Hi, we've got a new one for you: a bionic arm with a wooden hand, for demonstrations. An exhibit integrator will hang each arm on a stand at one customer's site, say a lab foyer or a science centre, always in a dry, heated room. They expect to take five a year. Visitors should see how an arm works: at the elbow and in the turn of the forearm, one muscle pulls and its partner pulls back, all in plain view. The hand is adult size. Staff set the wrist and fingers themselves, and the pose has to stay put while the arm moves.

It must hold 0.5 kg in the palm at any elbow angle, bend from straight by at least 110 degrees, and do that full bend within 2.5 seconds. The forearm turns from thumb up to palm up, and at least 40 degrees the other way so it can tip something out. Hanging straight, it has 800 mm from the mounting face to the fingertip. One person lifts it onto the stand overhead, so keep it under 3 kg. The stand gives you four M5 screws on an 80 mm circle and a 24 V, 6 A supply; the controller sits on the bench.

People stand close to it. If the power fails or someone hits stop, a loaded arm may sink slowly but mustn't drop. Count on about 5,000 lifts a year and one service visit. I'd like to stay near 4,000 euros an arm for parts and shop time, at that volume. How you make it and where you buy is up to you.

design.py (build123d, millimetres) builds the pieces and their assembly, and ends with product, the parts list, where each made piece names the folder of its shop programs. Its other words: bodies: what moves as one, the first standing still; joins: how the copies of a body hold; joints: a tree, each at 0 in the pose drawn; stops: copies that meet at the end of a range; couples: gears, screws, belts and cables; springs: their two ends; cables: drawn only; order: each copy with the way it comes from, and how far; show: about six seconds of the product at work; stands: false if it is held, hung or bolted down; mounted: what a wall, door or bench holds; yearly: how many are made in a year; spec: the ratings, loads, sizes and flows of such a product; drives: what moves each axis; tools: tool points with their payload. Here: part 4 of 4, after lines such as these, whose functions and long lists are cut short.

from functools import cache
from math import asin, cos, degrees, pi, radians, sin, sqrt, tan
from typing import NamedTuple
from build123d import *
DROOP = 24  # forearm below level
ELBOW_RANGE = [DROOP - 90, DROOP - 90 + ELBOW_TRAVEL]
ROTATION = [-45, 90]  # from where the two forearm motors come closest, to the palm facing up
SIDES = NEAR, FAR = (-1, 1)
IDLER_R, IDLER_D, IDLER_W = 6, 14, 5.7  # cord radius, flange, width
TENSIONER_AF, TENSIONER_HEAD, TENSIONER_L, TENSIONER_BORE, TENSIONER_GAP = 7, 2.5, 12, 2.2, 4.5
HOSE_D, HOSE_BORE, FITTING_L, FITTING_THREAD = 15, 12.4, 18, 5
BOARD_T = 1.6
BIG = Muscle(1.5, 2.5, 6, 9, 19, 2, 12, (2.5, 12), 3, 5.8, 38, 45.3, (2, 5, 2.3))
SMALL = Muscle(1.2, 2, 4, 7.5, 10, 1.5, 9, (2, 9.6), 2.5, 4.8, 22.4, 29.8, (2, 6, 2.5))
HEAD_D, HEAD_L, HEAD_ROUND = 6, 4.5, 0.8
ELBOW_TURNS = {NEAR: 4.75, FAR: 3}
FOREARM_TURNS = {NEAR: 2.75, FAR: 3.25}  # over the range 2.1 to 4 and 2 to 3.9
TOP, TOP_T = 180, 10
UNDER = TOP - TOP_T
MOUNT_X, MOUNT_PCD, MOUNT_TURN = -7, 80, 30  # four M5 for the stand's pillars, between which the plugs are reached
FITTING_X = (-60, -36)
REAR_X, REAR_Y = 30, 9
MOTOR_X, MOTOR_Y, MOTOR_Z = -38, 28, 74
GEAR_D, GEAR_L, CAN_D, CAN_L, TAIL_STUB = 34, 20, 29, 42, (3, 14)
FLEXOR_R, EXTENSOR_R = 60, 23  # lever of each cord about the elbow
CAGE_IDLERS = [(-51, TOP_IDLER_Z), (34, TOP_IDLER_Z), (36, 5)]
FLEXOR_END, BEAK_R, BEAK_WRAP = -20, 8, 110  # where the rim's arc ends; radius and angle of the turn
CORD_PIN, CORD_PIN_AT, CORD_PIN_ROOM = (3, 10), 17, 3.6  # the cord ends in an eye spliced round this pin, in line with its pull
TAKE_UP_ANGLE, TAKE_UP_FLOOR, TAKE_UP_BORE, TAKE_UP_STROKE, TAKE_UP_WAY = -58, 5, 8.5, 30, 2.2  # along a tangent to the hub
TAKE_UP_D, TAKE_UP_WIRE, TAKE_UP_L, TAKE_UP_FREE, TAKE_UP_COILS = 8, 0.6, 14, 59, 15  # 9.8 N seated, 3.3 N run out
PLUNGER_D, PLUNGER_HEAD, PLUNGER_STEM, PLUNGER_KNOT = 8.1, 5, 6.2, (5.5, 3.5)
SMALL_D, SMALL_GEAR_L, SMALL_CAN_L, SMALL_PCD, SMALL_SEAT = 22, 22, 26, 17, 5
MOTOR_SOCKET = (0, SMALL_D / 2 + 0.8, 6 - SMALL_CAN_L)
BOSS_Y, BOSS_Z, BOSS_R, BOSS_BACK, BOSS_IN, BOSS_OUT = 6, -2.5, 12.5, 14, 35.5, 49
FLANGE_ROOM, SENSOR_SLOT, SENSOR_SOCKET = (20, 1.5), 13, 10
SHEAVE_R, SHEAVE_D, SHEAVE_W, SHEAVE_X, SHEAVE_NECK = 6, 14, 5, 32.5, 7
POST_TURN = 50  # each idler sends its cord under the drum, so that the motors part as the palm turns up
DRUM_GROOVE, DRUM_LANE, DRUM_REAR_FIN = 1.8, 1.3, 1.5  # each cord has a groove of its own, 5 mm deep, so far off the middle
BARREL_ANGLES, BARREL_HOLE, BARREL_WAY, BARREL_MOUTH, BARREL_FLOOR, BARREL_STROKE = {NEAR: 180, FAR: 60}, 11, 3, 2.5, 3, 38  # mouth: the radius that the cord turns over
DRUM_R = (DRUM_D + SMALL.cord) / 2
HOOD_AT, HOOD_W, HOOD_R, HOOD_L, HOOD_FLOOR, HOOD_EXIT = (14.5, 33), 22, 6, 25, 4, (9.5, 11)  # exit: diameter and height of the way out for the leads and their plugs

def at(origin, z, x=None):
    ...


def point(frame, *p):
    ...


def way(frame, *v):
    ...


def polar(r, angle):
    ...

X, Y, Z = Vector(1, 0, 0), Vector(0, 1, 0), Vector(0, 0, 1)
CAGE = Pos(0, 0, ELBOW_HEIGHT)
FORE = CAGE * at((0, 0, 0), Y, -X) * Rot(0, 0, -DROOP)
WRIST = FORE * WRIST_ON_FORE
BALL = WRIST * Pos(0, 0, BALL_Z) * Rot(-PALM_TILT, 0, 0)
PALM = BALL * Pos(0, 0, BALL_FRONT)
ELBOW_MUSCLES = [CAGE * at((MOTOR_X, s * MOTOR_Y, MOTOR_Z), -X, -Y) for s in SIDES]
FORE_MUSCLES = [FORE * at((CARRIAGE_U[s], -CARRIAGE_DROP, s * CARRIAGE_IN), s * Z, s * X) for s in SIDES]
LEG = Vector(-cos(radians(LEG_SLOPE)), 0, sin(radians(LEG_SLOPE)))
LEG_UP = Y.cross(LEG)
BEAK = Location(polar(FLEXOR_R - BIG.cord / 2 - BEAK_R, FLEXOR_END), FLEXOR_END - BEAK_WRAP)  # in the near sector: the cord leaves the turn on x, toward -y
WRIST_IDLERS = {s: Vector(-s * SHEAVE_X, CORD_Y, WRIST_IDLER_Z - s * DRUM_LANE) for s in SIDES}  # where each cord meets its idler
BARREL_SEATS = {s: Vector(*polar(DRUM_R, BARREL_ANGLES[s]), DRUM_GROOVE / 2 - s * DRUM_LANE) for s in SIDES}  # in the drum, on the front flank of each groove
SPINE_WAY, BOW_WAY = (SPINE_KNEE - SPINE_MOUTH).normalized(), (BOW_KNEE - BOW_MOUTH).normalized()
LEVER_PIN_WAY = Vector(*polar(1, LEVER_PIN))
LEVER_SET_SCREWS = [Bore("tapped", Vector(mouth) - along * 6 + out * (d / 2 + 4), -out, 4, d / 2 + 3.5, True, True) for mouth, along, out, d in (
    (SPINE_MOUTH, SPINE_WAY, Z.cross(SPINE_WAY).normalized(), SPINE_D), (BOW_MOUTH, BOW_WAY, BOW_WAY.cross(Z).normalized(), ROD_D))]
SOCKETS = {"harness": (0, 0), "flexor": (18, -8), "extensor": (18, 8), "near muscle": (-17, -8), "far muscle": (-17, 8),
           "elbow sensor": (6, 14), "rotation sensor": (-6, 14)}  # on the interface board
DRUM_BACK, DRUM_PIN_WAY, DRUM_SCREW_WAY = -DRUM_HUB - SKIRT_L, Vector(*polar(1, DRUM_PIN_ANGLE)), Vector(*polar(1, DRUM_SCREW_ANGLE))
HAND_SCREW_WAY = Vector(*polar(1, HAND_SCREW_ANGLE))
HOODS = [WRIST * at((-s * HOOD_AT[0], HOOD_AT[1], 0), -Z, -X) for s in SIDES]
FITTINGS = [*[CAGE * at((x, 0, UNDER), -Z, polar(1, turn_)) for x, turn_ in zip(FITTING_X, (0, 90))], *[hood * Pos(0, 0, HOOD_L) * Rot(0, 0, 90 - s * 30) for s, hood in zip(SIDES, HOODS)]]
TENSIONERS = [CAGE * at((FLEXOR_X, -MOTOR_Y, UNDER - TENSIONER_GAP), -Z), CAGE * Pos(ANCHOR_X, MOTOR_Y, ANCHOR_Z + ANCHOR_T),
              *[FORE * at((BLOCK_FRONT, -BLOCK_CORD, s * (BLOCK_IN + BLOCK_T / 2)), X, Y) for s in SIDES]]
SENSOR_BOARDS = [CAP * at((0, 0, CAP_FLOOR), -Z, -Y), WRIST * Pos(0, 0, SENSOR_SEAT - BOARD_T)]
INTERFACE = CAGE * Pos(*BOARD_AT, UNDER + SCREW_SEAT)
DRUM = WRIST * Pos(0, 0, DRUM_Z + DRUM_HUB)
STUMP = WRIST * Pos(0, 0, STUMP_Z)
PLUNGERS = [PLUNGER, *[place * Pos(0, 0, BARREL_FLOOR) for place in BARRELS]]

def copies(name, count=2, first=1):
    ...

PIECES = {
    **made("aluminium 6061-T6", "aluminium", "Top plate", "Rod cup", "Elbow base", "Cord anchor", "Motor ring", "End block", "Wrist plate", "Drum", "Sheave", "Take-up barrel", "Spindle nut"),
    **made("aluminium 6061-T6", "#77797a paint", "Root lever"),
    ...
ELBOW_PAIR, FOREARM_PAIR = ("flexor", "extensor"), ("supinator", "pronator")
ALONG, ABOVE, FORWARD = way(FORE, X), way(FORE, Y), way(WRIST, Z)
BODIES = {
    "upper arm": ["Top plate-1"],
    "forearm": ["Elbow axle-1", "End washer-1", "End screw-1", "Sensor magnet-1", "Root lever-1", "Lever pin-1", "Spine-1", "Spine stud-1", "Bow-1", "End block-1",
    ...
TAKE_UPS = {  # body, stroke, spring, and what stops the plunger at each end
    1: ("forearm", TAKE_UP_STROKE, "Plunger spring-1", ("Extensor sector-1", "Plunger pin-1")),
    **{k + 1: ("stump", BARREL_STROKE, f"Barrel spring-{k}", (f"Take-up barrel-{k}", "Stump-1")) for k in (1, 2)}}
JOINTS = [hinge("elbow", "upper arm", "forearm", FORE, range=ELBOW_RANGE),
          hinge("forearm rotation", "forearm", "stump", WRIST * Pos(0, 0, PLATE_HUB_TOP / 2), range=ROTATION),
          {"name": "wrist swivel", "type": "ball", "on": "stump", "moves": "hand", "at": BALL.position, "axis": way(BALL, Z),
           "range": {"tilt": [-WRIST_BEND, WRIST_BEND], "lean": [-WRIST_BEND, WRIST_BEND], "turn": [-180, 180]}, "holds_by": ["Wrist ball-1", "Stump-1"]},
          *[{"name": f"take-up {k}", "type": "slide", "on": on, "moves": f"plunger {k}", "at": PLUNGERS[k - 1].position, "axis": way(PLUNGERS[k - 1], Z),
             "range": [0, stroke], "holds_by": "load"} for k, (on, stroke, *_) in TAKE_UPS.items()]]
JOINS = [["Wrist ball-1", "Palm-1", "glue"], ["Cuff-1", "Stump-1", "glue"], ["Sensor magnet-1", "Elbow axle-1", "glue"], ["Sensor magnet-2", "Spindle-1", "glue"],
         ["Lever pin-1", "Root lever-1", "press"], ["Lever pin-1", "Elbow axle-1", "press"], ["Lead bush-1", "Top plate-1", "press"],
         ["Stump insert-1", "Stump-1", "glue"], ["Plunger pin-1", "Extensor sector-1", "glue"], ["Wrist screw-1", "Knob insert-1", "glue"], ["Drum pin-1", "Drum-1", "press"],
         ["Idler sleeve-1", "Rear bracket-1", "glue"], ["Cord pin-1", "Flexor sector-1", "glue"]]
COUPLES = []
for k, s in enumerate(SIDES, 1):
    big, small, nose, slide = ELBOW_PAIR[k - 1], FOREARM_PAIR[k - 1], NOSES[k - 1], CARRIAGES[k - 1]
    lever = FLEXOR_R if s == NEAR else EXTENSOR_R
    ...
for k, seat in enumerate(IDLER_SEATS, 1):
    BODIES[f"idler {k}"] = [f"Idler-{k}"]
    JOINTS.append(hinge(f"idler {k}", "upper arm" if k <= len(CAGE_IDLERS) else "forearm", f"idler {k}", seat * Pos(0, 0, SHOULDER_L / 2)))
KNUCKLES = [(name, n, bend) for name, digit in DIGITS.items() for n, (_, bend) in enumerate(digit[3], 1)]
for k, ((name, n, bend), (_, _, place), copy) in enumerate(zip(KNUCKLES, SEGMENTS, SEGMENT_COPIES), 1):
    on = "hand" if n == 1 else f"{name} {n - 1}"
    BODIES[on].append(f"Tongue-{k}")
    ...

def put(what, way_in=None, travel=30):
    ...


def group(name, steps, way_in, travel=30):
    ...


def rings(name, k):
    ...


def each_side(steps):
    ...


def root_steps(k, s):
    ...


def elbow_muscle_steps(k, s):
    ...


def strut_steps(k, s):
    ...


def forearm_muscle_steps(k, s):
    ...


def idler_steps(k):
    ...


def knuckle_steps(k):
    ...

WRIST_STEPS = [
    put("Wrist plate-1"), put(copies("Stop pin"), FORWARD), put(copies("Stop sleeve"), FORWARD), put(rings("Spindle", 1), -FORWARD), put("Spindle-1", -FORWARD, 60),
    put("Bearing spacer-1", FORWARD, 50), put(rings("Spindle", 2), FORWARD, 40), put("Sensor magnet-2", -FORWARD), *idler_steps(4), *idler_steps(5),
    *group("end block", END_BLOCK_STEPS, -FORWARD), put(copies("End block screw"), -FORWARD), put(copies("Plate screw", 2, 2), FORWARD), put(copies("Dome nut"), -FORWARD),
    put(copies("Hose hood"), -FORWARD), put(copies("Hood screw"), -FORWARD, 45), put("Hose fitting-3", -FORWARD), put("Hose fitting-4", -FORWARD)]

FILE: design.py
HAND_STEPS = [
    put("Stump-1"), put("Cuff-1", FORWARD, 100), put("Wrist ball-1", FORWARD), put(["Wrist knob-1", "Knob insert-1"], way(BALL, Z), 40), put("Spring washer-1", -FORWARD, 80), put("Wrist spring-1", -FORWARD, 80),
    put("Spring washer-2", -FORWARD, 80), put("Wrist screw-1", -FORWARD, 110), put("Stump insert-1", way(STUMP, HAND_SCREW_WAY)), put("Palm-1", way(PALM, Z)),
    *[step for row in (1, 2, 3) for k, knuckle in enumerate(KNUCKLES, 1) if knuckle[1] == row for step in knuckle_steps(k)]]
TOP_STEPS = [put("Top plate-1"), put("Lead bush-1", Z), put("Hose fitting-1", -Z), put("Hose fitting-2", -Z),
             *group("tensioner", [put("Cord tensioner-1"), put("Tensioner nut-1", Z)], -Z), *idler_steps(1), *idler_steps(2)]
ORDER = [  # hoses, leads and cords go in just before the hand, each cord on a needle through its shaft's eye, where a key through the same slot locks it; they have no steps
    put("Elbow base-1"), put("Stop pad-1", -Z), put("Stop pad-2", -X, 45), *each_side(lambda k, s: [put(rings("Elbow", k), s * Y)]),
    put("Root lever-1", ALONG, 50), put("Elbow axle-1", -Y, 90), put("Lever pin-1", way(FORE, -LEVER_PIN_WAY)),
    put("Sensor magnet-1", Y), put(copies("Front guide rod"), LEG), put(copies("Base set screw"), -LEG_UP), put("Cord anchor-1", Z, 150), put("Anchor set screw-1", -X), put("Cord tensioner-2", Z),
    *group("rear bracket", [put("Rear bracket-1"), put(copies("Bracket sleeve", 4), Z), put(copies("Bracket washer", 2, 3), Z), put(copies("Rear guide rod"), Z),
                            put(copies("Bracket washer", 2, 5), -Z), put(copies("Rod foot screw"), -Z), put("Idler sleeve-1", Y), *idler_steps(3)], Z),
    put(copies("Bracket washer"), Z), put(copies("Bracket screw"), Z), *each_side(root_steps), *each_side(elbow_muscle_steps), *each_side(strut_steps), put("End washer-1", -Y), put("End screw-1", -Y),
    put(copies("Rod cup", 8), Z), put(copies("Strut shim", 4), Z), *group("top", TOP_STEPS, Z), put(copies("Rod screw", 8), Z), put("Interface board-1", Z), put(copies("Board screw", 4), Z),
    *group("elbow sensor", [put("Sensor cap-1"), put("Sensor board-1", -Y), put(copies("Elbow sensor screw"), -Y)], Y), put("Cap screw-1", Y),
    put(copies("Side rod"), ALONG, 50), *each_side(forearm_muscle_steps), put(copies("Lock nut"), ALONG), put("Spine-1", way(FORE, SPINE_WAY), 120), put("Bow-1", way(FORE, BOW_WAY)),
    *group("wrist", WRIST_STEPS, ALONG, 60), put("Spine stud-1", FORWARD, 60), put("Plate screw-1", FORWARD),
    *group("drum", [put("Drum-1"), put("Drum pin-1", way(DRUM, DRUM_PIN_WAY)), put(copies("Take-up barrel"), FORWARD)], FORWARD, 40), put("Spindle nut-1", FORWARD, 60),
    put("Drum screw-1", way(DRUM, DRUM_SCREW_WAY)), put(copies("Barrel spring"), FORWARD, 65), put(copies("Cord plunger", 2, 2), FORWARD, 65),
    put("Lever set screw-1", way(FORE, -LEVER_SET_SCREWS[0].way), 12), put("Lever set screw-2", way(FORE, -LEVER_SET_SCREWS[1].way)),
    put(["Block set screw-1", "Block set screw-4"], ABOVE, 15), put(["Block set screw-2", "Block set screw-3"], -ABOVE), *group("wooden hand", HAND_STEPS, FORWARD, 50),
    put("Hand screw-1", way(STUMP, HAND_SCREW_WAY))]


# ---------------------------------------------------------------- cords, hoses and leads
def run(body, frame, *points):
    """Points of a cable on one body; a point may be followed by its direction."""
    return [[body, point(frame, *p[:3]), way(frame, *p[3:]).normalized() if p[3:] else None] for p in points]


def cable(d, finish, *runs):
    through = [list(p) for points in runs for p in points]
    for k, p in enumerate(through):
        before, after = p[1] - through[max(k - 1, 0)][1], through[min(k + 1, len(through) - 1)][1] - p[1]
        if p[2] is None:
            p[2] = (before * (after.length ** 2 or 1) + after * (before.length ** 2 or 1)).normalized()
    return {"d": d, "finish": finish, "through": through}


def backward(points):
    return [[body, p, None if along is None else -along] for body, p, along in points[::-1]]


def winding(body, frame, m, turns, hand=1):
    """The cord through the shaft's eye and over the head's round edge, with both halves wound on as a double helix."""
    out, first = (HEAD_D + m.cord) / 2, m.head[0] - 0.6 * m.cord
    half = [(out, 0, m.eye_at - m.cord / 2, 0, 0, -1), (out - m.cord / 4, -hand * m.cord / 2, m.head[0] - m.cord / 4),
            *[(*polar(m.coil_r, hand * 90 * q), first - m.cord / 2 * q, *polar(pi * m.coil_r, hand * (90 * q + 90)), -m.cord) for q in range(round(4 * turns) + 1)]]
    return [*backward(run(body, frame * Rot(0, 0, 180), *half)), *run(f"{body} shaft", frame, (0, 0, m.eye_at, 1, 0, 0)), *run(body, frame, *half)]


def anchored(body, k):
    return run(body, TENSIONERS[k - 1], (0, 0, -TENSIONER_L), (0, 0, TENSIONER_HEAD + 1, 0, 0, 1))


def knotted(k):
    return run(f"plunger {k}", PLUNGERS[k - 1], (0, 0, TAKE_UP_L + PLUNGER_HEAD - 2))


def taut(*runs):
    """Runs of a cord, with points that keep the free spans between them straight."""
    out = list(runs[0])
    for points in runs[1:]:
        (first, a, _), (second, b, _) = out[-1], points[0]
        along = (b - a).normalized()
        out += [[first, a + along * 2, along], [second, b - along * 2, along], *points]
    return out


def forearm_cord(k, s):
    lead, lane, idler, seat = Vector(*polar(s, -s * POST_TURN)), -s * DRUM_LANE, WRIST_IDLERS[s], BARREL_SEATS[s]
    end = s * (BARREL_ANGLES[s] + 90) % 360  # from the drum's lowest point
    coil = winding(FOREARM_PAIR[k - 1], FORE_MUSCLES[k - 1], SMALL, FOREARM_TURNS[s], s)
    wrap = [(*polar(DRUM_R, s * a - 90), lane, *polar(s, s * a), 0) for a in (*range(-POST_TURN, end - 30, 40), end - 12)]
    return [cable(SMALL.cord, "white plastic", taut(
        anchored("forearm", k + 2), coil if s == NEAR else backward(coil),
        run("forearm", WRIST, (-s * SHEAVE_X, BOSS_Y + SHEAVE_R - 0.4, BOSS_Z - 2.2, 0, 1, 2.6), (-s * SHEAVE_X, BOSS_Y + SHEAVE_R + 0.1, BOSS_Z + 1, 0, 1, 14),
            (*idler, *Z), (*idler + (lead + Z) * IDLER_R, *lead)),
        run("forearm", DRUM, *wrap[:1]) + run("stump", DRUM, *wrap[1:], (*seat + Z * BARREL_MOUTH, *Z)) + knotted(k + 1)))]


def socket(name, *more):
    x, y = SOCKETS[name]
    return run("upper arm", INTERFACE, (x, y, BOARD_T + 1.5), *more)


def round_idler(centre, *angles):
    return run("upper arm", CAGE * at((centre[0], MOTOR_Y, centre[1]), Y, X), *[(*polar(IDLER_R, a), 0, *polar(1, a + 90), 0) for a in angles])


# The cords are changed every 20,000 strokes, or when a motor's count has drifted from its joint's sensor by 2 mm of cord: then the controller stops,
# with the muscle 1 mm off its height at most.
CORDS = [  # braided high-modulus polyethylene, pre-stretched: 1.5 mm breaks at 2.3 kN, 1.2 mm at 1.4 kN; the current limits keep them under 145 and 95 N
    cable(BIG.cord, "grey plastic", taut(anchored("upper arm", 1), winding("flexor", ELBOW_MUSCLES[0], BIG, ELBOW_TURNS[NEAR]), run("upper arm", CAGE, (-FLEXOR_R - 0.5, -MOTOR_Y, 13, -0.12, 0, -1))),
          run("forearm", FORE * Pos(0, 0, -MOTOR_Y) * BEAK, *[(*polar(BEAK_R + BIG.cord / 2, a), 0, *polar(1, a - 90), 0) for a in (85, 40, 0)],
              (BEAK_R + BIG.cord / 2, (CORD_PIN[0] + BIG.cord) / 2 - CORD_PIN_AT, 0))),
    cable(BIG.cord, "grey plastic", taut(
        anchored("upper arm", 2), backward(winding("extensor", ELBOW_MUSCLES[1], BIG, ELBOW_TURNS[FAR])),
        round_idler(CAGE_IDLERS[0], 188, 270) + round_idler(CAGE_IDLERS[1], 270, 359) + round_idler(CAGE_IDLERS[2], -1, 54)),
        run("forearm", FORE, *[(*polar(EXTENSOR_R, a), MOTOR_Y, *polar(1, a + 90), 0) for a in (-100, TAKE_UP_ANGLE)]), knotted(1)),
    *each_side(forearm_cord)]
HOSE_PATHS = [
    [*run("upper arm", FITTINGS[0], (0, 0, FITTING_L - 1), (0, 0, FITTING_L + 2, 0, 0, 1)), *run("flexor", CAGE, (-44, 0, 97, 1, 0, -1)),
     *run("forearm", FORE, (34, 35, 0, 1, -0.7, -0.55), (125, 41, -3.5, 1, -0.28, -0.06)), *backward(run("forearm", FITTINGS[2], (0, 0, FITTING_L - 1), (0, 0, FITTING_L + 1, 0, 0, 1)))],
    [*run("upper arm", FITTINGS[1], (0, 0, FITTING_L - 1), (0, 0, FITTING_L + 2, 0, 0, 1)), *run("flexor", CAGE, (-18, 0, 94, 1, 0, -1)),
     *run("forearm", FORE, (17, 24.5, 2, 1, -0.5, 0.45), (116, 27, 8.5, 1, -0.05, 0.4)), *backward(run("forearm", FITTINGS[3], (0, 0, FITTING_L - 1), (0, 0, FITTING_L + 1, 0, 0, 1)))]]
# The hoses are stretch conduit: a spring-wire helix, which keeps them round, under an expandable braid. They are rated to draw out by half, at 0.1 N/mm, and to bend
# at a radius of one diameter. The straight arm asks 18 and 10 %; as it bends they swing back between the motors in two loops, one inside the other.
HOSES = [cable(HOSE_D, "#6a7370 fabric", path) for path in HOSE_PATHS]


def through_hose(k, name, y):
    """A lead from its socket along the top plate's groove, down a hose and out of the hood."""
    x = FITTING_X[k]
    return [*socket(name), *run("upper arm", CAGE, (-27, y, TOP - 1.6, -1, 0, 0), (x + 7, y, TOP - 1.6, -1, 0, 0), (x, y, UNDER, 0, 0, -1)),
            *[[body, p + Y * y, along] for body, p, along in HOSE_PATHS[k]], *run("forearm", HOODS[k], (y, 0, HOOD_L - 4, 0, 0, -1), (y, -HOOD_W / 2, HOOD_EXIT[1], 0, -1, 0))]


def motor_plug(k):
    return run(FOREARM_PAIR[k - 1], FORE_MUSCLES[k - 1] * Pos(0, 0.8, -SMALL_GEAR_L) * Pos(MOTOR_SOCKET), (0, 0, 0, 0, 0, -1))


LEAD_BOWS = (47, 34)  # slack for the 35 and 13 mm that the elbow's motors sink as the arm straightens
LEADS = [
    *[cable(2.8, "black rubber", socket(name), run("upper arm", CAGE, (22, s * 5, TOP + 6, 1, -s * 0.4, 0), (REAR_X - 0.8, s * 1.6, TOP - 1.5, 0, 0, -1), (REAR_X, s * 1.6, UNDER - 8, 0, 0, -1), (23, s * 2.5, 146)),
            run(name, CAGE, (21, s * bow / 2, 137), (21, s * (bow - 5), 131), (21, s * bow, 120, 0, 0, -1), (21, s * (bow - 5), 109), (20, s * 18, 99),
                (20, s * (MOTOR_Y - 0.35 * CAN_D), MOTOR_Z + 0.35 * CAN_D))) for s, name, bow in zip(SIDES, ELBOW_PAIR, LEAD_BOWS)],
    cable(2.5, "black rubber", socket("elbow sensor"),
          run("upper arm", CAGE, (16, 3, TOP + 6, 1, -0.3, 0), (REAR_X + 2, 0, TOP - 4, 0, 0, -1), (REAR_X + 2.5, 0, UNDER - 8, 0, 0, -1), (REAR_X + 1, 0, 42, 0, 0, -1), (38, 0, 27), (46, 10, 6), (42, 30, -12), (36, 50, -6)),
          run("upper arm", SENSOR_BOARDS[0], (0, 18, BOARD_T + 1.5, 0, -1, 0), (0, SENSOR_SOCKET, BOARD_T + 1.3))),
    cable(2.5, "black rubber", through_hose(0, "near muscle", 0), run("forearm", FORE, (190, 9, -19), (160, 7, -16)),
          run("supinator", FORE, (142, 6, -24), (128, 4, -14), (122, 3, 2)), motor_plug(1)),
    cable(2.5, "black rubber", through_hose(1, "far muscle", 1.4), run("forearm", FORE, (190, 9, 16), (180, 3, 12)), run("pronator", FORE, (168, 1, -1), (160, 3, -10)), motor_plug(2)),
    cable(2, "black rubber", through_hose(1, "rotation sensor", -1.4), run("forearm", SENSOR_BOARDS[1], (-5, 16, 1), (0, SENSOR_SOCKET, BOARD_T + 1.2, 0, -1, 0)))]

product = {
    "name": "Bionic arm with cord muscles and a wooden hand",
    "yearly": 5,
    "pieces": PIECES,
    "bodies": BODIES,
    "joins": JOINS,
    "joints": JOINTS,
    "couples": COUPLES,
    "stops": [*[{"joint": "elbow", "at": end, "between": ["Root lever-1", f"Stop pad-{k}"]} for k, end in enumerate(ELBOW_RANGE, 1)],
              *[{"joint": "forearm rotation", "at": end, "between": ["Drum pin-1", f"Stop sleeve-{k}"]} for k, end in enumerate(ROTATION, 1)],
              *[{"joint": f"take-up {k}", "at": end, "between": [f"Cord plunger-{k}", stop]} for k, (_, stroke, _, stops) in TAKE_UPS.items() for end, stop in zip((0, stroke), stops)]],
    "springs": [{"copy": spring, "from": [on, PLUNGERS[k - 1].position], "to": [f"plunger {k}", point(PLUNGERS[k - 1], 0, 0, TAKE_UP_L)]} for k, (on, _, spring, _) in TAKE_UPS.items()],
    # Gear motor x cord ratio x 0.8: 0.53 x 15 at the elbow, 0.25 x 5 in rotation; peak at the bridges' current limit, speed without load.
    # Held level, arm, payload, floating motors and the extensor's 10 N take 5 N m; the rest of the rating reaches full speed in 0.4 s.
    # With the arm straight the drawn-out hoses pull with 8 N, which takes 0.3 N m of the extensor's 1.8.
    # Each axis has two opposed muscles and names one: the extensor (1.8 N m) and the pronator (1 N m) pull the other way
    "drives": [{"joint": "elbow", "by": ["Elbow gearhead-1", "Elbow motor shaft-1"], "rated": 6.3, "peak": 8.6, "speed": 94, "brake": False},
               {"joint": "forearm rotation", "by": ["Forearm gearhead-1", "Forearm motor shaft-1"], "rated": 1, "peak": 1.4, "speed": 100, "brake": False}],
    "tools": [{"on": "Palm-1", "at": point(PALM, 12, -5, 55), "payload_kg": 0.5}],
    # Rails, from the bench controller through the harness to J1 of the interface board:
    #   24 V, 6 A, fused; the stop button's relay cuts it.
    #   Four bridges with current limits: flexor 1.5 A, extensor 1.1 A, pronator and supinator 0.35 A. After 2 s each falls back to its motor's rated 1.1 or 0.25 A.
    #   The board's fuses, 1.85 A (1.6 at 40 C) and 0.5 A, lie above these limits and trip only if a bridge fails.
    #   5 V, 0.2 A, stays on: four Hall encoders, two angle sensors and the coil of K1.
    # K1, on the interface board between fuse and socket, shorts the flexor's motor whenever its coil is dead: the loaded forearm then sinks at about 10 degrees a second
    #   and meets its pad with 0.005 J. The coil returns through the harness, the stop relay and the controller's watchdog, so a stop, a lost rail or a pulled harness brakes;
    #   so does a lag of 2 degrees behind the command, or a tripped fuse, within 20 ms. A stall is braked in this way too, and never left open. The elbow motors' plugs latch.
    # Flexor, extensor: bridges and counters 1, 2; J2, J3; six-core leads down the back of the cage.
    # Supinator, pronator: bridges and counters 3, 4; J4, J5; six-core leads through the front and the rear hose.
    # Elbow sensor: pulse input 1; J6; three-core lead down the back of the cage and round the elbow. Rotation sensor: pulse input 2; J7; three-core lead through the rear hose.
    # The forearm's leads go down the hoses with their JST SH plugs first, 7 x 2.8 mm at most; the cage's are laid into the top plate's slot.
    "cables": CORDS + HOSES + LEADS,
    "order": ORDER,
    "show": [{"move": {"elbow": DROOP, "forearm rotation": ROTATION[1]}, "seconds": 1.3}, {"move": {"elbow": 42}, "seconds": 0.7},
             {"move": {"elbow": 58, "forearm rotation": ROTATION[0]}, "seconds": 1.7}, {"move": {"elbow": 0, "forearm rotation": 0}, "seconds": 1.1},
             {"move": {"elbow": 40, "forearm rotation": 60}, "seconds": 0.9}, {"move": {"elbow": 0, "forearm rotation": 0}, "seconds": 0.9}],
    "stands": False,
    "mounted": ["Top plate-1"],
    "spec": {"size": [510, None, 430], "mates": [["Top plate-1", f"PCD {MOUNT_PCD}"]], "volts": 24,
             "grams": 2300}}
